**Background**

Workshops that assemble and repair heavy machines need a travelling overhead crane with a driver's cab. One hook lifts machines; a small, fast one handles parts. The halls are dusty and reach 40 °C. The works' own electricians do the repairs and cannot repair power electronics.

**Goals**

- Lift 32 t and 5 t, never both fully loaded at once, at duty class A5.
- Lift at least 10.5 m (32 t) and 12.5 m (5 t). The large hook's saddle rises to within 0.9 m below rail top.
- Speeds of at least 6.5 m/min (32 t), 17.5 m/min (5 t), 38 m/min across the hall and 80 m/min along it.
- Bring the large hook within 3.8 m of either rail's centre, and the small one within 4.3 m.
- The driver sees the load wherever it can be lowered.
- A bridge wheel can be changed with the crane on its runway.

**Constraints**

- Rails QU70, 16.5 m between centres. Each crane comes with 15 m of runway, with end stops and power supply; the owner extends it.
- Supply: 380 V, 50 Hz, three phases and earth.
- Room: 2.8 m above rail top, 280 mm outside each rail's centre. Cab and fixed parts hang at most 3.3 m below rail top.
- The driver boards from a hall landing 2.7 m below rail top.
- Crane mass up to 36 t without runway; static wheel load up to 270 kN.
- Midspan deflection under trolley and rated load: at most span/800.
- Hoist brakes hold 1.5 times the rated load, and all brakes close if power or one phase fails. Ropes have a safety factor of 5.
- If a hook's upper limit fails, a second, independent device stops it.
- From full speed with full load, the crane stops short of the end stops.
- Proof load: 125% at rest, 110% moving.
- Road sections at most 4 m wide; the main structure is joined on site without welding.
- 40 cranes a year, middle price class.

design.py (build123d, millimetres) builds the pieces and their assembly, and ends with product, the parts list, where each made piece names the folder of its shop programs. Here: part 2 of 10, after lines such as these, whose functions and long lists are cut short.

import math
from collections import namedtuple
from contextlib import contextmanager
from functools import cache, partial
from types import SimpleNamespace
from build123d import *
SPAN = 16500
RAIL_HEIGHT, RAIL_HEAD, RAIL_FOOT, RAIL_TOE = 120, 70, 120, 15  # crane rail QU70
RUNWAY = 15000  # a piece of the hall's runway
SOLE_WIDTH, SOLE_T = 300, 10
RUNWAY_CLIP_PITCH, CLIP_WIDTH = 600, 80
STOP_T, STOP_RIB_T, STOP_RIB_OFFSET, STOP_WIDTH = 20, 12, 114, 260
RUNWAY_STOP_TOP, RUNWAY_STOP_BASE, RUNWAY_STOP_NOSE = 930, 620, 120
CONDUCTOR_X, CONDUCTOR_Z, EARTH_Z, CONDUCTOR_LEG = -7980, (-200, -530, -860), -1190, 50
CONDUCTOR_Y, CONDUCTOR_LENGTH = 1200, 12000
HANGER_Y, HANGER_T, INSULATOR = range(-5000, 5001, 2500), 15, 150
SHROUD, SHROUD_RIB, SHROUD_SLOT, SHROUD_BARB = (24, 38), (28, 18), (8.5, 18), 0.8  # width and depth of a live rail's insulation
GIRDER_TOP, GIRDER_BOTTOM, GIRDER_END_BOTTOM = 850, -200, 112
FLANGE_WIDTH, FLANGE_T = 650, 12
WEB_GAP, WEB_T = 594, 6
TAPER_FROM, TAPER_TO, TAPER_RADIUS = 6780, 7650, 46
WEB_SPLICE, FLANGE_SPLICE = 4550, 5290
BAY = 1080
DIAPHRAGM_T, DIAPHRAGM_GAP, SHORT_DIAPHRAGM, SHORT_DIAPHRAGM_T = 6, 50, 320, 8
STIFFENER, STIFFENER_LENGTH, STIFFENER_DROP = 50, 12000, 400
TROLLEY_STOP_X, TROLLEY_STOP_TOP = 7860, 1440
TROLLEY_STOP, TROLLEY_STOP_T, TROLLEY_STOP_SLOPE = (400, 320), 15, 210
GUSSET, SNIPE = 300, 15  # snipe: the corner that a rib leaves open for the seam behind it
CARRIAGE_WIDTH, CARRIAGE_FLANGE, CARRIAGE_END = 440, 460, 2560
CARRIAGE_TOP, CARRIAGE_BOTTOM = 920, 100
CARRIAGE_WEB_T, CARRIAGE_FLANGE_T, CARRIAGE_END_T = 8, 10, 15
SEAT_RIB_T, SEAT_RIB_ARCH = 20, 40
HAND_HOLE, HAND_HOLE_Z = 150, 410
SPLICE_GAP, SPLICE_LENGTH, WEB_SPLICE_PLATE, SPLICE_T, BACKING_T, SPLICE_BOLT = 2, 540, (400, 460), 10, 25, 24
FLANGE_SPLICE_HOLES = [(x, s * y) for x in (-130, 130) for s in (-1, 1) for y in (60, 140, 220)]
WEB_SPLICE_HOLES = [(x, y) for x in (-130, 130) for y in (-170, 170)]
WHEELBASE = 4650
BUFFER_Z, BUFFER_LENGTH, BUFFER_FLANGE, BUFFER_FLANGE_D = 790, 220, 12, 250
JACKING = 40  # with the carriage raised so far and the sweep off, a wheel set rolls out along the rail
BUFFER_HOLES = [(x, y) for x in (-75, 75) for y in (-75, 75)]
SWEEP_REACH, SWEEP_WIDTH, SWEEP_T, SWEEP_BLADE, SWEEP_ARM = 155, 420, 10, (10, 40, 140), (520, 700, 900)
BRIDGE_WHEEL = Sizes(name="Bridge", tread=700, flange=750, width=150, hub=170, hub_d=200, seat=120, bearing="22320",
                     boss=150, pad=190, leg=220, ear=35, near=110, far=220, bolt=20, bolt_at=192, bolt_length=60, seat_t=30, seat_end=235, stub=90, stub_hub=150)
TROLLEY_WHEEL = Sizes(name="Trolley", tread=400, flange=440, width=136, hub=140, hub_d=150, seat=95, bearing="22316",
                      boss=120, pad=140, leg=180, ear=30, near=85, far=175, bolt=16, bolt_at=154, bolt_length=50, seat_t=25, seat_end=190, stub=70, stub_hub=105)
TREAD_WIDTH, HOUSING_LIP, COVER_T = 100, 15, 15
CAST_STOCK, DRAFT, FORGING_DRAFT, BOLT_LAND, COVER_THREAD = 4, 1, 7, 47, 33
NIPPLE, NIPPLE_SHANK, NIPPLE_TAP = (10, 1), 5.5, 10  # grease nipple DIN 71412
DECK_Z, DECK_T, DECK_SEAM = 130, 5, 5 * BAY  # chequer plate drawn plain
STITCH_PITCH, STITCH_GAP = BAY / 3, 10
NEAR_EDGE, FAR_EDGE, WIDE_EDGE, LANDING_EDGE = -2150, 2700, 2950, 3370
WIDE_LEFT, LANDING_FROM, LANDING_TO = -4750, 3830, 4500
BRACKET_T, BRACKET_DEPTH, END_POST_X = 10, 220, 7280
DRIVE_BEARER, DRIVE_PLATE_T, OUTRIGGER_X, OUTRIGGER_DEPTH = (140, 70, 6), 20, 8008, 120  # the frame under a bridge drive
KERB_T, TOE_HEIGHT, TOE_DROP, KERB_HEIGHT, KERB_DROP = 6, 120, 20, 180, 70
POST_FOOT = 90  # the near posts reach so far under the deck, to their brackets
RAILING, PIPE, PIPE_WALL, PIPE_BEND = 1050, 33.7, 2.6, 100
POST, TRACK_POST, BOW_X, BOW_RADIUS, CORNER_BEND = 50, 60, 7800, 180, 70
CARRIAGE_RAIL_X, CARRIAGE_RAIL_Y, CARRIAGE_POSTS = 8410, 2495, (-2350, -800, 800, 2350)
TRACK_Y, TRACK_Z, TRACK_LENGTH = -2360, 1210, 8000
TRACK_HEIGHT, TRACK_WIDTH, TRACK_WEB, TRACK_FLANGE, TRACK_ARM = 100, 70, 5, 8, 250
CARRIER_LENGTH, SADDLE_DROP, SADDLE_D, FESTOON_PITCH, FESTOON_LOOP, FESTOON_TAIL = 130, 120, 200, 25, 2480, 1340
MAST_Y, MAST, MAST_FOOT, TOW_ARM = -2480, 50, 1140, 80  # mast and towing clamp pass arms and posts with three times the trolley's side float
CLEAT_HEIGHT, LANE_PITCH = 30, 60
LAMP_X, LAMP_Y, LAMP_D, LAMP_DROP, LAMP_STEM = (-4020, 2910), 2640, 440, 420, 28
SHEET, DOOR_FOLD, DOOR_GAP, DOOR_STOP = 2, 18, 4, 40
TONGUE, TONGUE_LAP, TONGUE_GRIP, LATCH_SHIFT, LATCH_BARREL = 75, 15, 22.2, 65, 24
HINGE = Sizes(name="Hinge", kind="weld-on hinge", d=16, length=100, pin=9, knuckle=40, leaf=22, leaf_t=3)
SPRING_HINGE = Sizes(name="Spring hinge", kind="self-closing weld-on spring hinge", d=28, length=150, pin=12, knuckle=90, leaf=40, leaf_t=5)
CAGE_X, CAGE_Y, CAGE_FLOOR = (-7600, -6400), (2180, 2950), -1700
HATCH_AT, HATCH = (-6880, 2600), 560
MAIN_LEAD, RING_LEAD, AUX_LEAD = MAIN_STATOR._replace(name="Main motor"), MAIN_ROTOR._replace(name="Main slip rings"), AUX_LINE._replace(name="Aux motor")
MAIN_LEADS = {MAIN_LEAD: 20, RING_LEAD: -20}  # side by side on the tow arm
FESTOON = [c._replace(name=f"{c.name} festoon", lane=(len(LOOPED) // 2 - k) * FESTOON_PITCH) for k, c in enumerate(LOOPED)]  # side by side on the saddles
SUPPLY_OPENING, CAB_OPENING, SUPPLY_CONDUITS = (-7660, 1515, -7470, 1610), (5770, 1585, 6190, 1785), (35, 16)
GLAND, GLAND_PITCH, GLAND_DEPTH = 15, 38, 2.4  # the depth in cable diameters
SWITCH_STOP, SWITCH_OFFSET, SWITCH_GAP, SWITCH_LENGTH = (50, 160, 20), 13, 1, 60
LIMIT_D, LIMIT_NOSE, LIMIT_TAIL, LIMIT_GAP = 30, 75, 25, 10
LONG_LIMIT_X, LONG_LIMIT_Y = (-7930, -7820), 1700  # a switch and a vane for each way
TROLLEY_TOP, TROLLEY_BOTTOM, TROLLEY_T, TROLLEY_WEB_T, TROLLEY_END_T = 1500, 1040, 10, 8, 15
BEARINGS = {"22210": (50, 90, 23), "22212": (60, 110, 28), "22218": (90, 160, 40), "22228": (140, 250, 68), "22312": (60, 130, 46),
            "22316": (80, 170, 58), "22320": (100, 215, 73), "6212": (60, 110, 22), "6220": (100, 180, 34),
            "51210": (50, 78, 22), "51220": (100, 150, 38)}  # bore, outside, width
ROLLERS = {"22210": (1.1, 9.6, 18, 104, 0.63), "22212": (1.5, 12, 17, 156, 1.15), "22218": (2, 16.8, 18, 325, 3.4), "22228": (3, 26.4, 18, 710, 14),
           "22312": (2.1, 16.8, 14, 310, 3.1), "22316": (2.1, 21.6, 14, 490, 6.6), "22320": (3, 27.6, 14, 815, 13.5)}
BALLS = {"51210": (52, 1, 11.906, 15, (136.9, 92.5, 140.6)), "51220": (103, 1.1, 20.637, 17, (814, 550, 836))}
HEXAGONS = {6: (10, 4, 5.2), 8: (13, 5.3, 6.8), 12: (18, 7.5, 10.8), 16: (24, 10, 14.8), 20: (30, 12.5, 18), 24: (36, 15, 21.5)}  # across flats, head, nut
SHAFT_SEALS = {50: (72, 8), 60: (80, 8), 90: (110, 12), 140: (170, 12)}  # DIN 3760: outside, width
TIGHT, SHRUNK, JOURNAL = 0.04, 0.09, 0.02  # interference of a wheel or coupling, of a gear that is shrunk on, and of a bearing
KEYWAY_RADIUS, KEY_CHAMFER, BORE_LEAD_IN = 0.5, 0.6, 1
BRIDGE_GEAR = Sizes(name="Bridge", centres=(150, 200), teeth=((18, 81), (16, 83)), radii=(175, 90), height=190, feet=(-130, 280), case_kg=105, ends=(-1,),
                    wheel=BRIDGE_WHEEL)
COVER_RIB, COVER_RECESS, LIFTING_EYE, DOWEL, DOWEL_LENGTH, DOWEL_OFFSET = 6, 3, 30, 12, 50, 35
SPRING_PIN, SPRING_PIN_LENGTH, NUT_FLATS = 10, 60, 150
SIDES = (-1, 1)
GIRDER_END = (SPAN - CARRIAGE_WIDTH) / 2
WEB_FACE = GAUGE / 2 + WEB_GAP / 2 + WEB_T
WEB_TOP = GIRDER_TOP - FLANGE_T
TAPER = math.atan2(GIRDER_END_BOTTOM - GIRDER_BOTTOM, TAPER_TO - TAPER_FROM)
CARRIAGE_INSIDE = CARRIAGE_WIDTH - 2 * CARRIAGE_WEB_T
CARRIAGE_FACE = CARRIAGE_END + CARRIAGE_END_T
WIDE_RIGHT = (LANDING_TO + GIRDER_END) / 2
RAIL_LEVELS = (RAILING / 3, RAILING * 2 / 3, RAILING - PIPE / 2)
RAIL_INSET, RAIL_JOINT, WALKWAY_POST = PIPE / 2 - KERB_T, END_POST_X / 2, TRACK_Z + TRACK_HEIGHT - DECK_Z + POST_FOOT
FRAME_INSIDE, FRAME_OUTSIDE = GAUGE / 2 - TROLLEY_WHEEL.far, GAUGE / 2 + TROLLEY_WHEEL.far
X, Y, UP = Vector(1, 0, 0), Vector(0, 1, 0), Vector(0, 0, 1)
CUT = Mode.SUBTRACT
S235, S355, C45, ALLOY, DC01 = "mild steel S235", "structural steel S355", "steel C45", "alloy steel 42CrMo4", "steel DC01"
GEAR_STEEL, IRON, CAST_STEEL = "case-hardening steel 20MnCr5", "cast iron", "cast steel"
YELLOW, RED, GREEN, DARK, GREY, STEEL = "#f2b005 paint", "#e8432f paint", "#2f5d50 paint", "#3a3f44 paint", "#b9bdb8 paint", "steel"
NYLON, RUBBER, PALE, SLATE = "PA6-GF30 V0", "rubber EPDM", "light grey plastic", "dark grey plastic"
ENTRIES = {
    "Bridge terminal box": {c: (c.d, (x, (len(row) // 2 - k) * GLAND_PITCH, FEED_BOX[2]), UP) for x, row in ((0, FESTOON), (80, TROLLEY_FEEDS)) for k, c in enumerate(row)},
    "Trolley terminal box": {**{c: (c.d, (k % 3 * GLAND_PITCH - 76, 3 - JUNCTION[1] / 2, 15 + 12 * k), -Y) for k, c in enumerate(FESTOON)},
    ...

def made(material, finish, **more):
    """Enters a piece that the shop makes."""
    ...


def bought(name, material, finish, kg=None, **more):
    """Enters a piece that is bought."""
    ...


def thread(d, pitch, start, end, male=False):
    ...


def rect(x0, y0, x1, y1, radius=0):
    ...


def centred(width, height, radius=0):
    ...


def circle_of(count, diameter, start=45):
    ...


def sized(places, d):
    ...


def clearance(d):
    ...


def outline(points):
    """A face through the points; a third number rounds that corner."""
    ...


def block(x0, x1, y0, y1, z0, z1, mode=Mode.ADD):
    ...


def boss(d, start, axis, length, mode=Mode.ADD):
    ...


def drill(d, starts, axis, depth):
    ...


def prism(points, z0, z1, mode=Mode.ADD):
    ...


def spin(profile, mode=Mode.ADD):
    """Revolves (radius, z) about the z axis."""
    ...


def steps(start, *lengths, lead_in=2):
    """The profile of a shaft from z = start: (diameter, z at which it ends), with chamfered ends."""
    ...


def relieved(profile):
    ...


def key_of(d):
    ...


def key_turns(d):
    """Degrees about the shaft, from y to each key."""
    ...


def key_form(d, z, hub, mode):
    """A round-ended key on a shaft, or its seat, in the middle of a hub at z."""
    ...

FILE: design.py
def keyed_bore(d, z0, z1):
    width, _, _, depth = key_of(d)
    mouth = d / 2 + BORE_LEAD_IN
    spin([(0, z0), (mouth, z0), (d / 2, z0 + BORE_LEAD_IN), (d / 2, z1 - BORE_LEAD_IN), (mouth, z1), (0, z1)], CUT)
    with Locations(*[Rot(0, 0, turn) for turn in key_turns(d)]):
        block(-width / 2, width / 2, 0, d / 2 + depth, z0, z1, CUT)


def ground_shaft(profile, keyways):
    """keyways: for each its shaft's diameter, its middle and the length of its hub."""
    with BuildPart() as part:
        spin(relieved(profile))
        for keyway in keyways:
            key_form(*keyway, CUT)
    return part.part


def plate(points, thickness, holes=(), openings=()):
    """A cut plate about its middle plane."""
    blank, cut_outs = outline(points), [outline(opening) for opening in openings]
    with BuildPart() as part:
        with BuildSketch(Plane.XY.offset(-thickness / 2)) as sketch:
            add(blank)
            if cut_outs:
                add(cut_outs, mode=CUT)
            for d in sorted({hole[2] for hole in holes}):
                with Locations(*[hole[:2] for hole in holes if hole[2] == d]):
                    Circle(d / 2, mode=CUT)
        extrude(sketch.sketch, thickness, dir=UP)
    return part.part


def section(points, length, hollow=None):
    """A sawn length along z."""
    with BuildPart() as part:
        prism(points, 0, length)
        if hollow:
            prism(hollow, 0, length, CUT)
    return part.part


def both_sides(half):
    return half + [(-p[0], *p[1:]) for p in reversed(half)]


def angle(leg, wall, length):
    return section([(0, 0), (leg, 0), (leg, wall), (wall, wall), (wall, leg), (0, leg)], length)


def box_tube(width, height, wall, length):
    return section(centred(width, height, 2 * wall), length, centred(width - 2 * wall, height - 2 * wall, wall))


def channel(width, leg, wall, length):
    half = [(0, width / 2), (leg, width / 2), (leg, width / 2 - wall), (wall, width / 2 - wall)]
    return section(half + [(x, -y) for x, y in reversed(half)], length)


def turned(profile):
    with BuildPart() as part:
        spin(profile)
    return part.part


def ring(bore, outside, length):
    return turned(rect(bore / 2, 0, outside / 2, length))


def pipe(length):
    return ring(PIPE - 2 * PIPE_WALL, PIPE, length)


def bent_pipe(points, radius=PIPE_BEND, d=PIPE, wall=PIPE_WALL):
    """Tube, or rod if it has no wall, bent in the xy plane."""
    with BuildPart() as part:
        with BuildLine() as path:
            FilletPolyline(*points, radius=radius)
        with BuildSketch(Plane(Vector(points[0]), x_dir=UP, z_dir=Vector(points[1]) - Vector(points[0]))):
            Circle(d / 2)
            if wall:
                Circle(d / 2 - wall, mode=CUT)
        sweep(path=path.wire())
    return part.part


def folded(points, radius, thickness, width):
    """Plate bent along a middle line in the xy plane; its width lies about z = 0."""
    with BuildPart() as part:
        with BuildLine() as path:
            FilletPolyline(*points, radius=radius)
        with BuildSketch(Plane(Vector(points[0]), x_dir=UP, z_dir=Vector(points[1]) - Vector(points[0]))):
            Rectangle(width, thickness)
        sweep(path=path.wire())
    return part.part


def tray(width, depth, height, thickness=SHEET, bend=1):
    """Sheet with two flanges toward y; bend: the inside radius in thicknesses."""
    half = (width - thickness) / 2
    return folded([(-half, depth), (-half, thickness / 2), (half, thickness / 2), (half, depth)], (bend + 0.5) * thickness, thickness, height)


def glands(name):
    for d, where, out in ENTRIES[name].values():
        boss(d + 8, where, out, GLAND)
        drill(d, [Vector(where) + out * GLAND], -out, GLAND + GLAND_DEPTH * d)


# ---------------------------------------------------------------- standard parts
def hexagon(flats, z0, z1):
    prism(circle_of(6, flats / math.cos(math.pi / 6), 0), z0, z1)


def make_bolt(d, length):
    with BuildPart() as part:
        hexagon(HEXAGONS[d][0], 0, HEXAGONS[d][1])
        boss(d, (0, 0, 0), -UP, length)
    return part.part


def make_nut(d):
    with BuildPart() as part:
        hexagon(HEXAGONS[d][0], 0, HEXAGONS[d][2])
        drill(d, [(0, 0, 0)], UP, d)
    return part.part


def make_key(width, height, length):
    with BuildPart() as part:
        with BuildSketch(Plane((0, 0, 0), x_dir=UP, z_dir=Y)):
            SlotOverall(length, width)
        extrude(amount=height)
        chamfer(part.edges().filter_by(Axis.Y, reverse=True), KEY_CHAMFER)
    return part.part


def make_shaft_seal(shaft):
    """The air side lies on z = 0."""
    outside, w = SHAFT_SEALS[shaft]
    r, room = shaft / 2, (outside - shaft) / 2
    case = [(0.93, 0), (1, 0.1), (1, 0.9), (0.93, 1), (0.76, 1), (0.72, 0.95), (0.72, 0.28)]
    lip = [(0.3, 0.28), (0.25, 0.42), (0.3, 0.56), (0.41, 0.66), (0.3, 0.76), (0.36, 0.8), (0.36, 0.88), (0.3, 0.95), (0.23, 0.95), (0, 0.72), (0.205, 0.28), (0.22, 0)]
    return turned([(r + a * room, b * w) for a, b in case] + [(r + a * min(w, room), b * w) for a, b in lip])


@bought(f"ISO2338 {DOWEL}x{DOWEL_LENGTH}", C45, STEEL)
def make_dowel():
    return turned(steps(0, (DOWEL, DOWEL_LENGTH), lead_in=0.5))


@bought(f"slotted spring pin ISO 8752 {SPRING_PIN} x {SPRING_PIN_LENGTH}, heavy duty, 70.16 kN", "spring steel", "oiled spring steel", 0.022)
def make_spring_pin():
    with BuildPart() as part:
        boss(SPRING_PIN, (0, 0, 0), -UP, SPRING_PIN_LENGTH)
        chamfer(part.edges().filter_by(GeomType.CIRCLE), 1)
        drill(SPRING_PIN - 4, [(0, 0, 0)], -UP, SPRING_PIN_LENGTH)
        block(-0.6, 0.6, -SPRING_PIN, 0, -SPRING_PIN_LENGTH, 0, CUT)
    return part.part


@bought("straight cone-head lubricating nipple M10x1", S235, "zinc steel", 0.006, threads=[thread(*NIPPLE, (0, 0, 0), (0, 0, -NIPPLE_SHANK), True)])
def make_grease_nipple():
    with BuildPart() as part:
        boss(NIPPLE[0], (0, 0, 0), -UP, NIPPLE_SHANK)
        hexagon(11, 0, 3)
        spin([(0, 3), (3, 3), (2.45, 4.4), (2.45, 5.8), (3.25, 6.8), (3.25, 7.9), (1.6, 10.5), (0, 10.5)])
        drill(2.5, [(0, 0, -NIPPLE_SHANK)], UP, NIPPLE_SHANK + 8.5)  # up to the ball that closes it
        drill(2, [(0, 0, 10)], UP, 1)
    return part.part


def make_ball_bearing(number, part):
    """A deep-groove bearing, sealed on both sides and greased for life: its inner or its outer ring."""
    bore, outside, width = BEARINGS[number]
    race = bore + 0.32 * (outside - bore)
    return ring(race + 0.2 if part == "outer" else bore, race if part == "inner" else outside, width)


def make_roller_bearing(number, part):
    """The outer ring of a spherical roller bearing, or its inner ring with the rollers."""
    (bore, outside, width), (corner, roller, count, _, _) = BEARINGS[number], ROLLERS[number]
    mean = (bore + outside) / 4
    race = min(math.hypot(mean + roller / 2, 0.44 * width), outside / 2 - 0.06 * (outside - bore) - 0.1)
    with BuildPart() as piece:
        if part == "outer":
            boss(outside, (0, 0, 0), UP, width)
            chamfer(piece.edges(), corner)
            with Locations((0, 0, width / 2)):
                Sphere(race + 0.1, mode=CUT)
            spin(rect(outside / 2 - 0.04 * width, 0.43 * width, outside / 2, 0.57 * width), CUT)  # grease groove, and its three holes
            for x, y in circle_of(3, 2, 30):
                drill(round(0.09 * width), [(0, 0, width / 2)], Vector(x, y), outside)
        else:
            with Locations((0, 0, 0.27 * width), (0, 0, 0.73 * width)), PolarLocations(mean, count):
                Cylinder(roller / 2, 0.36 * width)
            with Locations((0, 0, width / 2)):
                Cylinder(mean + 0.15 * roller, 0.14 * width)  # guide ring and cage
                Sphere(race, mode=Mode.INTERSECT)
            boss(2 * mean - 0.8 * roller, (0, 0, 0), UP, width)
            spin([(0, 0), (bore / 2 + corner, 0), (bore / 2, corner), (bore / 2, width - corner), (bore / 2 + corner, width), (0, width)], CUT)
    return piece.part


def make_thrust_bearing(number, part):
    """The caged balls, or the washer of the housing or of the shaft, which lies on its back."""
    (bore, outside, height), (housing_bore, corner, ball, count, _) = BEARINGS[number], BALLS[number]
    mean = (bore + outside) / 4
    with BuildPart() as piece:
        if part == "balls":
            spin(rect(mean - 0.58 * ball, -0.175 * ball, mean + 0.58 * ball, 0.175 * ball))
            with PolarLocations(mean, count):
                Sphere(ball / 2)
        else:
            inner, outer = (housing_bore / 2, outside / 2) if part == "housing" else (bore / 2, outside / 2 - 0.1)
            thickness = (height - 0.55 * ball) / 2
            spin([(inner, 0, corner), (outer, 0, corner), (outer, thickness), (inner, thickness)])
            with Locations((0, 0, height / 2 + 0.02 * ball - 0.02)):
                Torus(mean, 0.52 * ball, mode=CUT)
    return piece.part


# ---------------------------------------------------------------- runway
def crane_rail(length, pitch):
    """With a pair of weld-on clips at every pitch from its middle. Rail and clips are drawn as one."""
    head, foot = RAIL_HEAD / 2, RAIL_FOOT / 2
    clip = [(foot - 15, RAIL_TOE), (foot, RAIL_TOE), (foot, 0), (foot + 45, 0), (foot + 45, 16), (foot + 30, 28), (foot - 15, 28)]
    pairs = (length - CLIP_WIDTH) // (2 * pitch)
    with BuildPart() as part:
        prism(both_sides([(foot, 0), (foot, RAIL_TOE), (42, RAIL_TOE), (14, 28), (14, 80), (head, 90), (head, RAIL_HEIGHT, 6)]), 0, length)
        with BuildSketch(*[Plane.XY.offset((length - CLIP_WIDTH) / 2 + k * pitch) for k in range(-pairs, pairs + 1)]) as clips:
            add(outline(clip))
            add(outline([(-x, y) for x, y in reversed(clip)]))
        extrude(clips.sketch, CLIP_WIDTH, dir=UP)
    return part.part


@bought(f"crane rail QU70, butt-welded to 15 m, with its weld-on clips every {RUNWAY_CLIP_PITCH}", C45, STEEL)
def make_runway_rail():
    return crane_rail(RUNWAY, RUNWAY_CLIP_PITCH)


@made(S235, DARK)
def make_sole_plate():
    return plate(centred(SOLE_WIDTH, RUNWAY / 2), SOLE_T)


@bought("crane runway end stop for rail QU70, weld-on", S235, DARK)
def make_runway_stop():
    """Its nose stands out, so that the buffer has its whole stroke before the sweep comes near."""
    nose, chin, half = RUNWAY_STOP_NOSE, 2 * BUFFER_Z - RUNWAY_STOP_TOP, STOP_WIDTH / 2
    rib = outline([(nose + STOP_T, -RAIL_HEIGHT), (RUNWAY_STOP_BASE, -RAIL_HEIGHT), (RUNWAY_STOP_BASE, 0), (nose + 100, RUNWAY_STOP_TOP),
                   (STOP_T, RUNWAY_STOP_TOP), (STOP_T, chin), (nose + STOP_T, chin - nose)])
    with BuildPart() as part:
        for s in SIDES:
            extrude(Pos(0, 0, s * STOP_RIB_OFFSET) * rib, STOP_RIB_T / 2, both=True)
        block(0, STOP_T, chin, RUNWAY_STOP_TOP, -half, half)
        block(nose, nose + STOP_T, 10, chin - nose, -half, half)
    return part.part


def insulator(length):
    sheds = [p for k in range(3) for z in [length * (0.2 + 0.24 * k)] for p in ((24, z), (42, z + 4), (42, z + 10), (24, z + 16))]
    spin([(0, 0), (24, 0), *sheds, (24, length), (0, length)])


@bought("weld-on hanger bracket for insulated conductor rails, with four snap-in clamps of polyamide", S235, DARK, 12)
def make_conductor_hanger():  # its face lies on z = 0
    half, catch = SHROUD_RIB[0] / 2, INSULATOR + SHROUD_RIB[1]
    clamp = outline(both_sides([(half + 2.5, 0), (half + 2.5, catch + 4), (half + 0.5, catch + 4), (half - SHROUD_BARB, catch + 1), (half - SHROUD_BARB, catch),
                                (half, catch), (half, INSULATOR)]))
    with BuildPart() as part:
        block(-40, 40, EARTH_Z - 100, -RAIL_HEIGHT - SOLE_T, -HANGER_T, 0)
        for z in (*CONDUCTOR_Z, EARTH_Z):
            extrude(Pos(0, z - CONDUCTOR_LEG / 2) * (Plane.YZ * clamp), 25, both=True)
    return part.part


@bought("single-pole insulated conductor rail 660 V 320 A, 12 m: aluminium with a stainless face, in a finger-safe PVC shroud IP23 with slotted end caps",
        "PVC", PALE, 13)
def make_conductor_rail():
    """Its back lies on y = 0. The live face is the floor of a slot that no finger enters; bar and shroud are drawn as one."""
    (width, depth), (rib, rib_depth), (slot, slot_depth) = SHROUD, SHROUD_RIB, SHROUD_SLOT
    with BuildPart() as part:
        prism(both_sides([(rib / 2, 0), (rib / 2, rib_depth), (width / 2, rib_depth), (width / 2, depth, 4)]), 0, CONDUCTOR_LENGTH)
        block(-slot / 2, slot / 2, depth - slot_depth, depth, 0, CONDUCTOR_LENGTH, CUT)
    return part.part


@bought("insulated current collector 380 V 250 A, finger-safe IP23, with sprung arm for 40 mm of float and covered terminal", NYLON, SLATE, 2.5,
        threads=[thread(12, 1.75, (0, 0, 0), (0, 0, 26))])
def make_collector():
    """Only the edge of the shoe is bare, at the bottom of the rail's slot."""
    mouth = CAGE_X[0] - CONDUCTOR_X - SHROUD[1]
    with BuildPart() as part:
        insulator(120)
        block(-20, 20, -20, 70, 120, 150)
        drill(12, [(0, 0, 0)], UP, 26)
        block(-12, 12, -12, 12, 150, mouth - 30)
        block(-75, 75, -14, 14, mouth - 30, mouth - 5)
        block(-65, 65, -4, 4, mouth - 5, mouth + SHROUD_SLOT[1])
    return part.part


# ---------------------------------------------------------------- girders
@made(S355, YELLOW)
def make_flange_plate():
    """The middle length of the top and of the bottom."""
    return plate(centred(2 * FLANGE_SPLICE, FLANGE_WIDTH), FLANGE_T)


@made(S355, YELLOW)
def make_top_end_plate():
    return plate(rect(0, -FLANGE_WIDTH / 2, GIRDER_END - FLANGE_SPLICE, FLANGE_WIDTH / 2), FLANGE_T)


@made(S355, YELLOW)
def make_web():
    return plate(rect(-WEB_SPLICE, GIRDER_BOTTOM + FLANGE_T, WEB_SPLICE, WEB_TOP), WEB_T)


@made(S355, YELLOW)
def make_end_web():
    start, end = WEB_SPLICE + FLANGE_T * math.tan(TAPER / 2), GIRDER_END - WEB_SPLICE
    low, high = GIRDER_BOTTOM + FLANGE_T, GIRDER_END_BOTTOM + FLANGE_T
    return plate([(0, low), (TAPER_FROM - start, low, TAPER_RADIUS - FLANGE_T / 2), (TAPER_TO - start, high, TAPER_RADIUS + FLANGE_T / 2),
                  (end, high), (end, WEB_TOP), (0, WEB_TOP)], WEB_T)


@made(S355, YELLOW)
def make_bottom_end_plate():
    start = FLANGE_SPLICE + FLANGE_T / 2 * math.tan(TAPER / 2)
    low, high = GIRDER_BOTTOM + FLANGE_T / 2, GIRDER_END_BOTTOM + FLANGE_T / 2
    return folded([(0, low), (TAPER_FROM - start, low), (TAPER_TO - start, high), (GIRDER_END - FLANGE_SPLICE, high)], TAPER_RADIUS, FLANGE_T, FLANGE_WIDTH)


@made(S235, YELLOW)
def make_diaphragm():  # stops short of the bottom plate
    half, depth, notch = WEB_GAP / 2, WEB_TOP - GIRDER_BOTTOM - FLANGE_T - DIAPHRAGM_GAP, STIFFENER + 10
    edge = [(half, -depth), (half, -STIFFENER_DROP - 10), (half - notch, -STIFFENER_DROP - 10), (half - notch, -STIFFENER_DROP + 15),
            (half - 15, notch - STIFFENER_DROP), (half, notch - STIFFENER_DROP), (half, -25), (half - 25, 0)]
    return plate(both_sides(edge), DIAPHRAGM_T, openings=[rect(-150, 140 - depth, 150, -SHORT_DIAPHRAGM, 100)])


@made(S235, YELLOW)
def make_short_diaphragm():
    half = WEB_GAP / 2
    return plate(both_sides([(half, -SHORT_DIAPHRAGM), (half, -25), (half - 25, 0)]), SHORT_DIAPHRAGM_T)


@made(S235, YELLOW)
def make_end_diaphragm():  # backs the last bracket of the walkway
    half, depth = WEB_GAP / 2, WEB_TOP - DECK_Z + end_depth() - 25
    return plate(both_sides([(half, -depth), (half, -25), (half - 25, 0)]), FLANGE_T)


@made(S235, YELLOW)
def make_web_stiffener():
    return angle(STIFFENER, 5, STIFFENER_LENGTH)


@bought(f"crane rail QU70, butt-welded to 15.72 m, with its weld-on clips every {BAY // 2}", C45, STEEL)
def make_trolley_rail():
    return crane_rail(2 * TROLLEY_STOP_X, BAY // 2)


@made(S235, YELLOW)
def make_trolley_stop():
    """The buffer meets the face y = 0; the two flanges stand on the girder and reach over the end carriage."""
    step, rise, top = (SPAN - CARRIAGE_FLANGE) / 2 - TROLLEY_STOP_X, CARRIAGE_TOP - GIRDER_TOP, TROLLEY_STOP_TOP - GIRDER_TOP
    (width, depth), slope = TROLLEY_STOP, TROLLEY_STOP_SLOPE
    with BuildPart() as part:
        add(Pos(0, 0, top / 2) * tray(width, depth, top, TROLLEY_STOP_T, bend=2))
        for scrap in (rect(step, 0, depth, rise), [(depth, top - slope), (depth, top), (depth - slope, top)]):
            extrude(Plane.YZ * outline(scrap), width, both=True, mode=CUT)
    return part.part


@made(S355, YELLOW)
def make_corner_gusset():
    return plate([(0, 0), (GUSSET, 0), (GUSSET, 30), (30, GUSSET), (0, GUSSET)], FLANGE_T)


# ---------------------------------------------------------------- end carriages, each in two halves that are bolted together on site
@made(S355, YELLOW)
def make_carriage_top():
    return plate(rect(-CARRIAGE_FLANGE / 2, SPLICE_GAP / 2, CARRIAGE_FLANGE / 2, CARRIAGE_END), CARRIAGE_FLANGE_T,
                 sized([p for p in FLANGE_SPLICE_HOLES if p[1] > 0], clearance(SPLICE_BOLT)))


@made(S355, YELLOW)
def make_carriage_bottom():
    w, half = BRIDGE_WHEEL, CARRIAGE_FLANGE / 2
    end = WHEELBASE / 2 - w.pad - w.seat_t
    return plate(both_sides([(half, SPLICE_GAP / 2), (half, end), (95, end), (95, end - 170, 20)]), CARRIAGE_FLANGE_T,
                 sized([p for p in FLANGE_SPLICE_HOLES if p[1] > 0], clearance(SPLICE_BOLT)))


@made(S355, YELLOW)
def make_carriage_web():
    w, low, high = BRIDGE_WHEEL, CARRIAGE_BOTTOM + CARRIAGE_FLANGE_T, CARRIAGE_TOP - CARRIAGE_FLANGE_T
    back, roof = WHEELBASE / 2 - w.pad - w.seat_t, w.tread / 2 + w.pad + w.seat_t
    holes = [(x, y + HAND_HOLE_Z, clearance(SPLICE_BOLT)) for x, y in WEB_SPLICE_HOLES if x > 0]
    return plate([(SPLICE_GAP / 2, low), (back, low), (back, roof), (CARRIAGE_END, roof), (CARRIAGE_END, high), (SPLICE_GAP / 2, high)],
                 CARRIAGE_WEB_T, [(0, HAND_HOLE_Z, HAND_HOLE), *holes])


@made(S235, YELLOW)
def make_carriage_diaphragm():
    half, high = CARRIAGE_INSIDE / 2, (CARRIAGE_TOP - CARRIAGE_BOTTOM) / 2 - CARRIAGE_FLANGE_T
    return plate(both_sides([(half - 20, -high), (half, 20 - high), (half, high - 20), (half - 20, high)]), CARRIAGE_WEB_T)


@made(S355, YELLOW)
def make_seat_rib():
    """Bridges the wheel from seat to seat, and ties both webs and the top plate."""
    w, seat_top = BRIDGE_WHEEL, BRIDGE_WHEEL.pad + BRIDGE_WHEEL.seat_t
    half, height, arch = CARRIAGE_INSIDE / 2, CARRIAGE_TOP - CARRIAGE_FLANGE_T - w.tread / 2 - seat_top, w.flange / 2 + SNIPE - seat_top
    return plate(both_sides([(w.near, arch, SEAT_RIB_ARCH), (w.near, 0), (half - SNIPE, 0), (half, SNIPE), (half, height - SNIPE), (half - SNIPE, height)]), SEAT_RIB_T)


@made(S235, YELLOW)
def make_carriage_end_plate():
    w, half = BRIDGE_WHEEL, CARRIAGE_FLANGE / 2
    low = w.tread / 2 + w.pad - BUFFER_Z
    slot = (w.tread + w.flange) / 2 - JACKING + 5 - BUFFER_Z
    return plate(both_sides([(95, slot, 15), (95, low), (half, low), (half, CARRIAGE_TOP - BUFFER_Z)]), CARRIAGE_END_T, sized(BUFFER_HOLES, 12))


@made(S355, YELLOW)
def make_flange_splice():
    return plate(centred(380, SPLICE_LENGTH), SPLICE_T, sized(FLANGE_SPLICE_HOLES, clearance(SPLICE_BOLT)))


@made(S355, YELLOW)
def make_flange_backing():
    return plate(centred(350, SPLICE_LENGTH), BACKING_T, sized(FLANGE_SPLICE_HOLES, SPLICE_BOLT))


@made(S355, YELLOW)
def make_web_splice():
    return plate(centred(*WEB_SPLICE_PLATE), SPLICE_T, [(0, 0, HAND_HOLE), *sized(WEB_SPLICE_HOLES, clearance(SPLICE_BOLT))])


@made(S355, YELLOW)
def make_web_backing():
    return plate(centred(*WEB_SPLICE_PLATE), BACKING_T, [(0, 0, HAND_HOLE), *sized(WEB_SPLICE_HOLES, SPLICE_BOLT)])

@bought("polyurethane crane buffer 170 x 220 on a steel flange", "rubber PU", "#d8343c plastic", 8)
def make_bridge_buffer():
    with BuildPart() as part:
        spin([(0, 0), (BUFFER_FLANGE_D / 2, 0), (BUFFER_FLANGE_D / 2, BUFFER_FLANGE), (85, BUFFER_FLANGE), (85, BUFFER_LENGTH, 30), (0, BUFFER_LENGTH)])
        drill(clearance(12), BUFFER_HOLES, UP, BUFFER_FLANGE)
    return part.part


@made(S235, RED)
def make_rail_sweep():
    """A blade on y = 0, just over the rail, with two arms that are bent back to its plate."""
    (edge, low, high), (root, shoulder, top), bend = SWEEP_BLADE, SWEEP_ARM, 2.5 * SWEEP_T
    arm = [(0, 0), (100, 0), (100, low), (SWEEP_REACH, root), (SWEEP_REACH, top), (85, top), (bend + SWEEP_T, shoulder), (bend + SWEEP_T, high), (0, high)]
    blade = both_sides([(RAIL_HEAD, edge), (SWEEP_WIDTH / 2 - bend - SWEEP_T, low), (SWEEP_WIDTH, low), (SWEEP_WIDTH, top)])
    with BuildPart() as part:
        add(Pos(0, 0, top / 2) * tray(SWEEP_WIDTH, SWEEP_REACH, top, SWEEP_T, bend=1.5))
        for plane, points in ((Plane.YZ, arm), (Plane.XZ, blade)):
            extrude(plane * outline(points), SWEEP_WIDTH, both=True, mode=Mode.INTERSECT)
    return part.part


@made(S235, RED)
def make_sweep_plate():
    """Between the arms of the sweep; the bolts of the buffer hold it."""
    return plate(centred(SWEEP_WIDTH - 2 * SWEEP_T, BUFFER_FLANGE_D), SWEEP_T, sized(BUFFER_HOLES, clearance(12)))


# ---------------------------------------------------------------- wheel sets of bridge and trolley: z is the axle, y up, x toward the end of the frame
def housing_bolts(w):
    return [(w.near + w.far) / 2 + s * (w.far - w.near) / 4 for s in SIDES]


def cover_holes(w):
    return circle_of(4, BEARINGS[w.bearing][1] / 2 + w.boss)


def grease_hole(w):
    """Its mouth, in the underside of a housing; it leads to the groove of the bearing."""
    return Vector(0, -w.boss, w.near + HOUSING_LIP + BEARINGS[w.bearing][2] / 2)


def axle_end(w):
    return w.far + COVER_T + 15 + w.stub_hub


def seat(w, start, end):
    middle = (w.near + w.far) / 2
    return plate(rect(start, w.near - middle, end, w.far - middle), w.seat_t, [(w.bolt_at, z - middle, w.bolt) for z in housing_bolts(w)])


def upper_seat(w):
    return seat(w, -w.pad - w.seat_t, w.seat_end)


@made(S355, YELLOW)
def make_bridge_upper_seat():
    return upper_seat(BRIDGE_WHEEL)


@made(S355, YELLOW)
def make_trolley_upper_seat():
    return upper_seat(TROLLEY_WHEEL)


def back_seat(w):
    return seat(w, -w.pad, w.leg)


@made(S355, YELLOW)
def make_bridge_back_seat():
    return back_seat(BRIDGE_WHEEL)


@made(S355, YELLOW)
def make_trolley_back_seat():
    return back_seat(TROLLEY_WHEEL)


def wheel(w):
    """Double-flanged, with a recessed web."""
    rim, tip, web = w.tread * 0.4, w.flange / 2, w.width / 6
    half = [(w.seat / 2 - 1, w.hub / 2), (w.hub_d / 2, w.hub / 2), (w.hub_d / 2 + 6, web, 10), (rim - 6, web, 10), (rim, w.width / 2),
            (tip - 3, w.width / 2), (tip, w.width / 2 - 3), (tip, TREAD_WIDTH / 2 + 7), (tip - 3, TREAD_WIDTH / 2 + 4), (w.tread / 2, TREAD_WIDTH / 2)]
    with BuildPart() as part:
        spin(half + [(p[0], -p[1], *p[2:]) for p in reversed(half)])
        keyed_bore(w.seat, -w.hub / 2, w.hub / 2)
        drill(w.tread / 10, [(x, y, -web) for x, y in circle_of(4, w.hub_d / 2 + rim)], UP, 2 * web)
    return part.part


@made(ALLOY, DARK)
def make_bridge_wheel():
    return wheel(BRIDGE_WHEEL)


@made(ALLOY, DARK)
def make_trolley_wheel():
    return wheel(TROLLEY_WHEEL)


def axle(w, driven):
    """Its profile and its keyways."""
    bore, width, shoulder = BEARINGS[w.bearing][0] + JOURNAL, BEARINGS[w.bearing][2], w.near + HOUSING_LIP
    tail = [(bore, axle_end(w) - w.stub_hub), (w.stub, axle_end(w))] if driven else [(bore, shoulder + width + 2)]
    profile = steps(-shoulder - width - 2, (bore, -shoulder), (w.seat, -w.hub / 2 - 10), (w.seat + 15, -w.hub / 2), (w.seat + TIGHT, w.hub / 2), (w.seat - 1, shoulder), *tail)
    return profile, [(w.seat, 0, w.hub)] + [(w.stub, axle_end(w) - w.stub_hub / 2, w.stub_hub)] * driven


def idle_axle(w):
    return ground_shaft(*axle(w, False))


@made(C45, STEEL)
def make_bridge_idle_axle():
    return idle_axle(BRIDGE_WHEEL)


@made(C45, STEEL)
def make_trolley_idle_axle():
    return idle_axle(TROLLEY_WHEEL)


def driven_axle(w):
    return ground_shaft(*axle(w, True))


@made(C45, STEEL)
def make_bridge_driven_axle():
    return driven_axle(BRIDGE_WHEEL)


@made(C45, STEEL)
def make_trolley_driven_axle():
    return driven_axle(TROLLEY_WHEEL)


def housing_casting(w):
    """Parted in its middle plane, with stock on its two backs, its faces and the lands for the bolts."""
    back, land, ear = w.pad + CAST_STOCK, w.leg - BOLT_LAND, w.pad - w.ear
    arm = [(20 + CAST_STOCK - w.pad, back), (w.leg, back), (w.leg, ear - CAST_STOCK), (land, ear - CAST_STOCK), (land, ear + 4, 3), (w.boss, ear + 4, 8)]
    face = outline([*arm, (w.boss, -w.boss, w.boss), *[(-p[1], -p[0], *p[2:]) for p in reversed(arm)]][::-1])
    with BuildPart() as part:
        extrude(Pos(0, 0, (w.near + w.far) / 2) * face, (w.far - w.near) / 2 + CAST_STOCK, both=True, taper=DRAFT)
    return part.part


@cache
def right_housing(w):
    """A corner bearing housing, bolted upward and backward to two seats. Spent grease leaves by the gap round the axle, and seals it."""
    ear, beyond = w.pad - w.ear, 2 * w.leg
    with BuildPart() as part:
        add(housing_casting(w))
        block(-w.pad, beyond, -beyond, w.pad, w.near, w.far, Mode.INTERSECT)
        block(w.leg - BOLT_LAND - 1, beyond, 0, ear, w.near, w.far, CUT)
        block(-ear, 0, -beyond, BOLT_LAND + 1 - w.leg, w.near, w.far, CUT)
        drill(BEARINGS[w.bearing][1], [(0, 0, w.near + HOUSING_LIP)], UP, w.far)
        drill(BEARINGS[w.bearing][1] - 20, [(0, 0, w.near + HOUSING_LIP)], -UP, 1)  # clear of the inner ring
        drill(w.seat + 1, [(0, 0, w.near)], UP, HOUSING_LIP)
        drill(12, [(x, y, w.far) for x, y in cover_holes(w)], -UP, COVER_THREAD)
        drill(clearance(w.bolt), [(w.bolt_at, ear, z) for z in housing_bolts(w)], Y, w.ear)
        drill(clearance(w.bolt), [(-ear, -w.bolt_at, z) for z in housing_bolts(w)], -X, w.ear)
        drill(NIPPLE[0], [grease_hole(w)], Y, NIPPLE_TAP)
        drill(NIPPLE[0] - NIPPLE[1], [grease_hole(w)], Y, w.boss)
    return part.part


@made(CAST_STEEL, DARK)
def make_bridge_right_housing():
    return right_housing(BRIDGE_WHEEL)


@made(CAST_STEEL, DARK)
def make_trolley_right_housing():
    return right_housing(TROLLEY_WHEEL)


def left_housing(w):
    with BuildPart() as part:
        mirror(right_housing(w), Plane.XY)
    return part.part


@made(CAST_STEEL, DARK)
def make_bridge_left_housing():
    return left_housing(BRIDGE_WHEEL)


@made(CAST_STEEL, DARK)
def make_trolley_left_housing():
    return left_housing(TROLLEY_WHEEL)


def blind_cover(w, hole=0):
    _, outside, width = BEARINGS[w.bearing]
    spigot, r = w.far - w.near - HOUSING_LIP - width, outside / 2 - 0.05
    with BuildPart() as part:
        spin([(0, 0), (r - 10, 0), (r - 10, -spigot), (r, -spigot), (r, 0), (w.boss - 2, 0), (w.boss - 2, COVER_T - 2), (w.boss - 4, COVER_T), (0, COVER_T)])
        drill(clearance(12), cover_holes(w), UP, COVER_T)
        if hole:
            drill(hole, [(0, 0, 0)], UP, COVER_T)
    return part.part


@made(S235, DARK)
def make_bridge_blind_cover():
    return blind_cover(BRIDGE_WHEEL)


@made(S235, DARK)
def make_trolley_blind_cover():
    return blind_cover(TROLLEY_WHEEL)


def open_cover(w):
    return blind_cover(w, BEARINGS[w.bearing][0] + 1)


@made(S235, DARK)
def make_bridge_open_cover():
    return open_cover(BRIDGE_WHEEL)


@made(S235, DARK)
def make_trolley_open_cover():
    return open_cover(TROLLEY_WHEEL)


# ---------------------------------------------------------------- walkways and railings
def bracket(edge):
    reach = abs(edge) - WEB_FACE
    return plate([(SNIPE, 0), (0, -SNIPE), (0, -BRACKET_DEPTH), (reach, -60), (reach, 0)], BRACKET_T)


def end_depth():
    """Of the girder under the walkway, at the last bracket."""
    return round(DECK_Z - GIRDER_BOTTOM - (END_POST_X - TAPER_FROM) * math.tan(TAPER), -1)


def post_bracket(*root):
    """Its nose passes under the toe board, and laps the outstanding leg of a post."""
    reach = -NEAR_EDGE - WEB_FACE
    nose = reach + KERB_T + TRACK_POST
    return plate([*root, (nose, -POST_FOOT), (nose, -TOE_DROP), (reach, -TOE_DROP), (reach, 0)], BRACKET_T)


@made(S235, YELLOW)
def make_near_bracket():
    return post_bracket((SNIPE, 0), (0, -SNIPE), (0, -BRACKET_DEPTH))


@made(S235, YELLOW)
def make_near_end_bracket():
    return post_bracket((0, 0), (0, 30 - end_depth()))


@made(S235, YELLOW)
def make_far_bracket():
    return bracket(FAR_EDGE)


@made(S235, YELLOW)
def make_wide_bracket():
    return bracket(WIDE_EDGE)


def bearer_lines():
    """Under the feet of a bridge reducer."""
    return [WHEELBASE / 2 - x for x in BRIDGE_GEAR.feet]


@made(S235, YELLOW)
def make_wide_end_bracket():
    """Thick, and at its full depth as far as the drive stands on it."""
    reach, low = WIDE_EDGE - WEB_FACE, 30 - end_depth()
    return plate([(0, 0), (0, low), (max(bearer_lines()) + DRIVE_BEARER[0] - WEB_FACE, low), (reach, -60), (reach, 0)], DRIVE_PLATE_T)


@made(S235, YELLOW)
def make_drive_outrigger():
    """Hangs under the flange of the end carriage and reaches on beside the wheel."""
    w, top, low = BRIDGE_WHEEL, DECK_Z - CARRIAGE_BOTTOM, -OUTRIGGER_DEPTH
    root, tip = WHEELBASE / 2 - w.pad - w.seat_t + 5 - WEB_FACE, max(bearer_lines()) + DRIVE_BEARER[0] / 2 + 10 - WEB_FACE
    return plate([(0, 0), (0, low / 2), (root - 200, low), (root, low), (tip, low / 2), (tip, top), (root, top), (root, 0)], DRIVE_PLATE_T)


@made(S235, YELLOW)
def make_drive_bearer():  # from the last bracket to the outrigger
    return box_tube(*DRIVE_BEARER, OUTRIGGER_X - END_POST_X - DRIVE_PLATE_T / 2)


@made(S235, YELLOW)
def make_landing_bracket():
    return bracket(LANDING_EDGE)


def stitched_deck(length, holes=()):
    """Stitch-welded to the web: between the welds a slit stays open."""
    half, count = (-NEAR_EDGE - WEB_FACE) / 2, int(length / STITCH_PITCH)
    slits = [(k - (count - 1) / 2) * STITCH_PITCH for k in range(count)]
    return plate(centred(length, 2 * half), DECK_T, holes,
                 openings=[rect(x - STITCH_PITCH / 4, half - STITCH_GAP, x + STITCH_PITCH / 4, half + STITCH_GAP, DECK_T) for x in slits])


@made(S235, YELLOW)
def make_near_deck():
    return stitched_deck(2 * DECK_SEAM)


@made(S235, YELLOW)
def make_near_end_deck():
    socket = (BOW_X - (GIRDER_END + DECK_SEAM) / 2, (NEAR_EDGE + WEB_FACE + PIPE) / 2 - KERB_T, PIPE)  # for the foot of the bow
    return stitched_deck(GIRDER_END - DECK_SEAM, [socket])


def from_corner(points, x):
    return [(p[0] - x, p[1] - WEB_FACE, *p[2:]) for p in points]


@made(S235, YELLOW)
def make_far_left_deck():
    x, y, half = *HATCH_AT, HATCH / 2 + DOOR_GAP
    return plate(from_corner([(WIDE_LEFT, WEB_FACE), (WIDE_LEFT, WIDE_EDGE, 2 * KERB_T), (-GIRDER_END, WIDE_EDGE), (-GIRDER_END, WEB_FACE)], WIDE_LEFT), DECK_T,
                 from_corner([(u, LONG_LIMIT_Y, LIMIT_D + 2) for u in LONG_LIMIT_X], WIDE_LEFT),
                 [from_corner(points, WIDE_LEFT) for points in (rect(x - half, y - half, x + half, y + half), rect(*SUPPLY_OPENING, 15))])


@made(S235, YELLOW)
def make_far_deck():
    holes = [(x, LAMP_Y, clearance(16)) for x in LAMP_X] + sized(resistor_bolts(), clearance(12))
    return plate(from_corner(rect(WIDE_LEFT, WEB_FACE, LANDING_FROM, FAR_EDGE), WIDE_LEFT), DECK_T, from_corner(holes, WIDE_LEFT))


@made(S235, YELLOW)
def make_far_right_deck():
    return plate(from_corner([(LANDING_FROM, WEB_FACE), (LANDING_FROM, LANDING_EDGE, 2 * KERB_T), (LANDING_TO, LANDING_EDGE), (LANDING_TO, FAR_EDGE),
                              (WIDE_RIGHT, FAR_EDGE), (WIDE_RIGHT, WIDE_EDGE, 2 * KERB_T), (GIRDER_END, WIDE_EDGE), (GIRDER_END, WEB_FACE)], LANDING_FROM), DECK_T,
                 openings=[from_corner(rect(*CAB_OPENING, 15), LANDING_FROM)])


@made(S235, YELLOW)
def make_toe_board():
    notch = [(BOW_X + s * 20, z) for s, z in ((1, TOE_HEIGHT), (1, 0), (-1, 0), (-1, TOE_HEIGHT))]  # for the foot of the bow
    return plate([(0, -TOE_DROP), (GIRDER_END, -TOE_DROP), (GIRDER_END, TOE_HEIGHT), *notch, (0, TOE_HEIGHT)], KERB_T)


def kerb(*corners):
    """Bent in plan, along these corners of its middle line; it is drawn from the first."""
    return folded([(x - corners[0][0], y - corners[0][1]) for x, y in corners], 1.5 * KERB_T, KERB_T, KERB_HEIGHT)


def kerb_lines():
    out, end = KERB_T / 2, GIRDER_END - KERB_T
    return {"Left": [(-end, WIDE_EDGE + out), (WIDE_LEFT + out, WIDE_EDGE + out), (WIDE_LEFT + out, FAR_EDGE + KERB_T)],
            "Landing": [(LANDING_FROM - out, FAR_EDGE + KERB_T), (LANDING_FROM - out, LANDING_EDGE + out), (LANDING_TO - KERB_T, LANDING_EDGE + out)],
            "Right": [(LANDING_TO + KERB_T, FAR_EDGE + out), (WIDE_RIGHT - out, FAR_EDGE + out), (WIDE_RIGHT - out, WIDE_EDGE + out), (end, WIDE_EDGE + out)]}


def guard_rail(*corners):
    """Bent in plan; it is drawn from its first corner, on the edge of the narrow walkway."""
    return bent_pipe([(x - corners[0][0], y - FAR_EDGE) for x, y in corners], CORNER_BEND)


@made(S235, YELLOW)
def make_left_kerb():
    return kerb(*kerb_lines()["Left"])


@made(S235, YELLOW)
def make_middle_kerb():
    return plate(centred(LANDING_FROM - WIDE_LEFT - 2 * KERB_T, KERB_HEIGHT), KERB_T)


@made(S235, YELLOW)
def make_landing_kerb():
    return kerb(*kerb_lines()["Landing"])


@made(S235, YELLOW)
def make_right_kerb():
    return kerb(*kerb_lines()["Right"])


@made(S235, YELLOW)
def make_left_handrail():
    step, end = WIDE_LEFT - RAIL_INSET, PIPE - GIRDER_END
    return guard_rail((-RAIL_JOINT, FAR_EDGE), (step, FAR_EDGE), (step, WIDE_EDGE), (end, WIDE_EDGE), (end, CARRIAGE_FACE + PIPE))


@made(S235, YELLOW)
def make_landing_handrail():
    step = LANDING_FROM + RAIL_INSET
    return guard_rail((RAIL_JOINT, FAR_EDGE), (step, FAR_EDGE), (step, LANDING_EDGE), (LANDING_TO, LANDING_EDGE))


@made(S235, YELLOW)
def make_right_handrail():
    step, end = WIDE_RIGHT + RAIL_INSET, GIRDER_END - PIPE
    return guard_rail((LANDING_TO, FAR_EDGE), (step, FAR_EDGE), (step, WIDE_EDGE), (end, WIDE_EDGE), (end, CARRIAGE_FACE + PIPE))


@made(S235, YELLOW)
def make_railing_post():
    return angle(POST, 5, RAILING)


@made(S235, YELLOW)
def make_walkway_post():
    """On the near side it reaches from the nose of its bracket up to the festoon track; it also serves the far side and the stair."""
    return angle(TRACK_POST, 6, WALKWAY_POST)


@made(S235, YELLOW)
def make_long_handrail():
    return pipe(END_POST_X)


@made(S235, YELLOW)
def make_near_knee_rail():
    return pipe(BOW_X - PIPE / 2)


@made(S235, YELLOW)
def make_handrail_bow():
    reach = BOW_X - END_POST_X
    return bent_pipe([(0, 0), (reach, 0), (reach, -RAIL_LEVELS[-1] - DECK_T)], BOW_RADIUS)


@made(S235, YELLOW)
def make_carriage_handrail():
    back = GIRDER_END - CARRIAGE_RAIL_X
    return bent_pipe([(back, -CARRIAGE_RAIL_Y), (0, -CARRIAGE_RAIL_Y), (0, CARRIAGE_RAIL_Y), (back, CARRIAGE_RAIL_Y)])


@made(S235, YELLOW)
def make_hatch_lid():
    return plate(centred(HATCH, HATCH), DECK_T)


@made(S235, YELLOW)
def make_switch_stop():
    return plate(centred(*SWITCH_STOP[:2]), SWITCH_STOP[2], [(SWITCH_OFFSET, 0, 12)])


@made(S235, DARK)
def make_pull_handle():
    return bent_pipe([(-70, 0), (-70, 50), (70, 50), (70, 0)], 20, 12, 0)


def hinge_name(h):
    return f"{h.kind} with three knuckles, barrel {h.d} x {h.length}, pin {h.pin}"


def hinge_leaf(h, side):
    """The barrel about z, and a leaf that lies on x = -h.d / 2."""
    Cylinder(h.d / 2, h.length)
    block(-h.d / 2, h.leaf_t - h.d / 2, side * DOOR_GAP / 2, side * h.leaf, -h.length / 2, h.length / 2)


def pin_half(h):
    with BuildPart() as part:
        hinge_leaf(h, -1)
        Box(h.d + 1, h.d + 1, h.knuckle + 0.2, mode=CUT)
        Cylinder(h.pin / 2, h.length)
    return part.part


def socket_half(h):
    with BuildPart() as part:
        hinge_leaf(h, 1)
        with Locations(*[(0, 0, s * (h.knuckle + h.length) / 2) for s in SIDES]):
            Box(h.d + 1, h.d + 1, h.length, mode=CUT)
        Cylinder(h.pin / 2 + 0.1, h.length, mode=CUT)
    return part.part


@bought(hinge_name(HINGE), S235, YELLOW)
def make_hinge_pin_half():
    return pin_half(HINGE)


@bought(hinge_name(HINGE), S235, YELLOW)
def make_hinge_socket_half():
    return socket_half(HINGE)


@bought(hinge_name(SPRING_HINGE), S235, YELLOW)
def make_spring_hinge_pin_half():
    return pin_half(SPRING_HINGE)


@bought(hinge_name(SPRING_HINGE), S235, YELLOW)
def make_spring_hinge_socket_half():
    return socket_half(SPRING_HINGE)


DOOR_LATCH = "key-locking quarter-turn door latch with sprung detent and a handle on each side, weld-on case"


def latch_slot(spindle):
    """Long enough to pass the tongue."""
    half = LATCH_BARREL / 2 + 1
    return rect(spindle - LATCH_SHIFT - half, -half, spindle + half, half, 3)


@bought(DOOR_LATCH, S235, "zinc steel")
def make_door_latch_case():  # z points out of the door, x to its free edge
    with BuildPart() as part:
        prism(rect(-LATCH_SHIFT - 25, -22, 25, 22, 10), 0, 3)
        boss(LATCH_BARREL, (0, 0, -18), UP, 33)
        drill(12.2, [(0, 0, -18)], UP, 33)
    return part.part


@bought(DOOR_LATCH, S235, "zinc steel")
def make_door_latch_handle():
    with BuildPart() as part:
        spin(steps(-70, (20, -18.1), (12, 15.1), (20, 50)))
        prism(rect(-120, -8, 0, 8, 6), 38, 48)
        ramps = both_sides([(9, -TONGUE_GRIP - 5), (9, -TONGUE_GRIP - 3), (2, -TONGUE_GRIP)])  # the tongue draws the door onto its seal
        extrude(Plane.YZ * outline(ramps), TONGUE, dir=X)
        prism(rect(0, -8, TONGUE, 8, 6), -68, -58)
        prism(centred(8, 2.5), 30, 50, CUT)  # for the key
    return part.part


LAMP = "high-bay lamp 220 V 250 W, reflector 440"


@bought(LAMP, "aluminium 1050-H14", "aluminium", 5, threads=[thread(16, 2, (0, 0, 0), (0, 0, LAMP_STEM), True)])
def make_lamp():
    rim = LAMP_D / 2
    with BuildPart() as part:
        spin([(0, LAMP_STEM), (8, LAMP_STEM), (8, 0), (30, 0), (30, -8), (12, -8), (12, -80), (55, -80, 10), (55, -190), (150, -260, 200), (rim, -LAMP_DROP),
              (rim - 3, -LAMP_DROP), (148, -262, 198), (54, -193), (0, -193)])
        glands("Lamp")
    return part.part


@bought(LAMP, "glass", "white plastic", 0.3)
def make_lamp_bulb():
    return turned([(0, 0), (22, 0), (22, -50), (50, -110, 60), (45, -190, 38), (0, -190)])


# ---------------------------------------------------------------- festoon
@made(S235, YELLOW)
def make_track_arm():
    return angle(50, 5, TRACK_ARM)


@made(S235, DARK)
def make_festoon_track():
    half, web = TRACK_WIDTH / 2, TRACK_WEB / 2
    return section(both_sides([(half, 0), (half, TRACK_FLANGE), (web, TRACK_FLANGE), (web, TRACK_HEIGHT - TRACK_FLANGE),
                               (half, TRACK_HEIGHT - TRACK_FLANGE), (half, TRACK_HEIGHT)]), TRACK_LENGTH)


def cable_saddle(top):
    """Two cheeks under z = top; between them the cables lie over a round saddle, under a clamp."""
    half, inside = CARRIER_LENGTH / 2, len(FESTOON) * FESTOON_PITCH / 2 + 2
    block(-35, 35, -inside, inside, top - 10, top)
    for s in SIDES:
        extrude(Plane.XZ.offset(s * (inside + 2.5)) * outline(both_sides([(half, -190, 30), (half, -70, 30), (35, -40), (35, top)])), 2.5, both=True)
    with BuildSketch(Plane.XZ) as saddle, Locations((0, -SADDLE_DROP - SADDLE_D / 2 - 0.1)):
        Circle(SADDLE_D / 2)
        Circle(SADDLE_D / 2 - 4, mode=CUT)
        Rectangle(CARRIER_LENGTH - 4, SADDLE_D, align=(Align.CENTER, Align.MIN), mode=Mode.INTERSECT)
    extrude(saddle.sketch, inside, both=True)
    block(-15, 15, -inside, inside, -SADDLE_DROP - 3, -SADDLE_DROP + 32)
    for c in FESTOON:
        drill(c.d, [(-15, c.lane, c.d / 2 - SADDLE_DROP)], X, 30)


@bought("festoon cable trolley for I-beam 100, with saddle", S235, "#e04458 paint", 4)
def make_cable_carrier():
    half = CARRIER_LENGTH / 2
    with BuildPart() as part:
        cable_saddle(-1)
        for s in SIDES:
            extrude(Plane.XZ.offset(s * 40.25) * outline(rect(-half, -11, half, 85, 12)), 4.75, both=True)
            for x in (-35, 35):
                boss(56, (x, s * 36, TRACK_FLANGE + 28), -s * Y, 24)
    return part.part


@bought("festoon end clamp with saddle, weld-on", S235, "#e04458 paint", 2.5)
def make_cable_end_clamp():
    with BuildPart() as part:
        cable_saddle(0)
    return part.part


@made(S235, YELLOW)
def make_tow_arm():
    return box_tube(MAST, TOW_ARM, 4, -MAST_Y - MAST / 2 - FRAME_INSIDE)


@made(S235, YELLOW)
def make_tow_mast():
    return box_tube(MAST, MAST, 4, TROLLEY_TOP + TOW_ARM - MAST_FOOT)


def cable_cleat(lanes):
    half, top = max(abs(x) + c.d / 2 for c, x in lanes.items()) + 9, max(c.d for c in lanes) / 2 + 11
    with BuildPart() as part:
        add(plate(rect(-half, -CLEAT_HEIGHT, half, top), 30, [(-x, 0, c.d) for c, x in lanes.items()]))
        block(-half, half, -CLEAT_HEIGHT, 5 - CLEAT_HEIGHT, -40, 40)  # weld plate
    return part.part


@bought(f"cable cleat for {AUX_LEAD.d} mm on a weld plate", S235, DARK)
def make_aux_cable_cleat():
    return cable_cleat({AUX_LEAD: 0})


@bought(f"twin cable cleat for {MAIN_LEAD.d} and {RING_LEAD.d} mm on a weld plate", S235, DARK)
def make_main_cable_cleat():
    return cable_cleat(MAIN_LEADS)
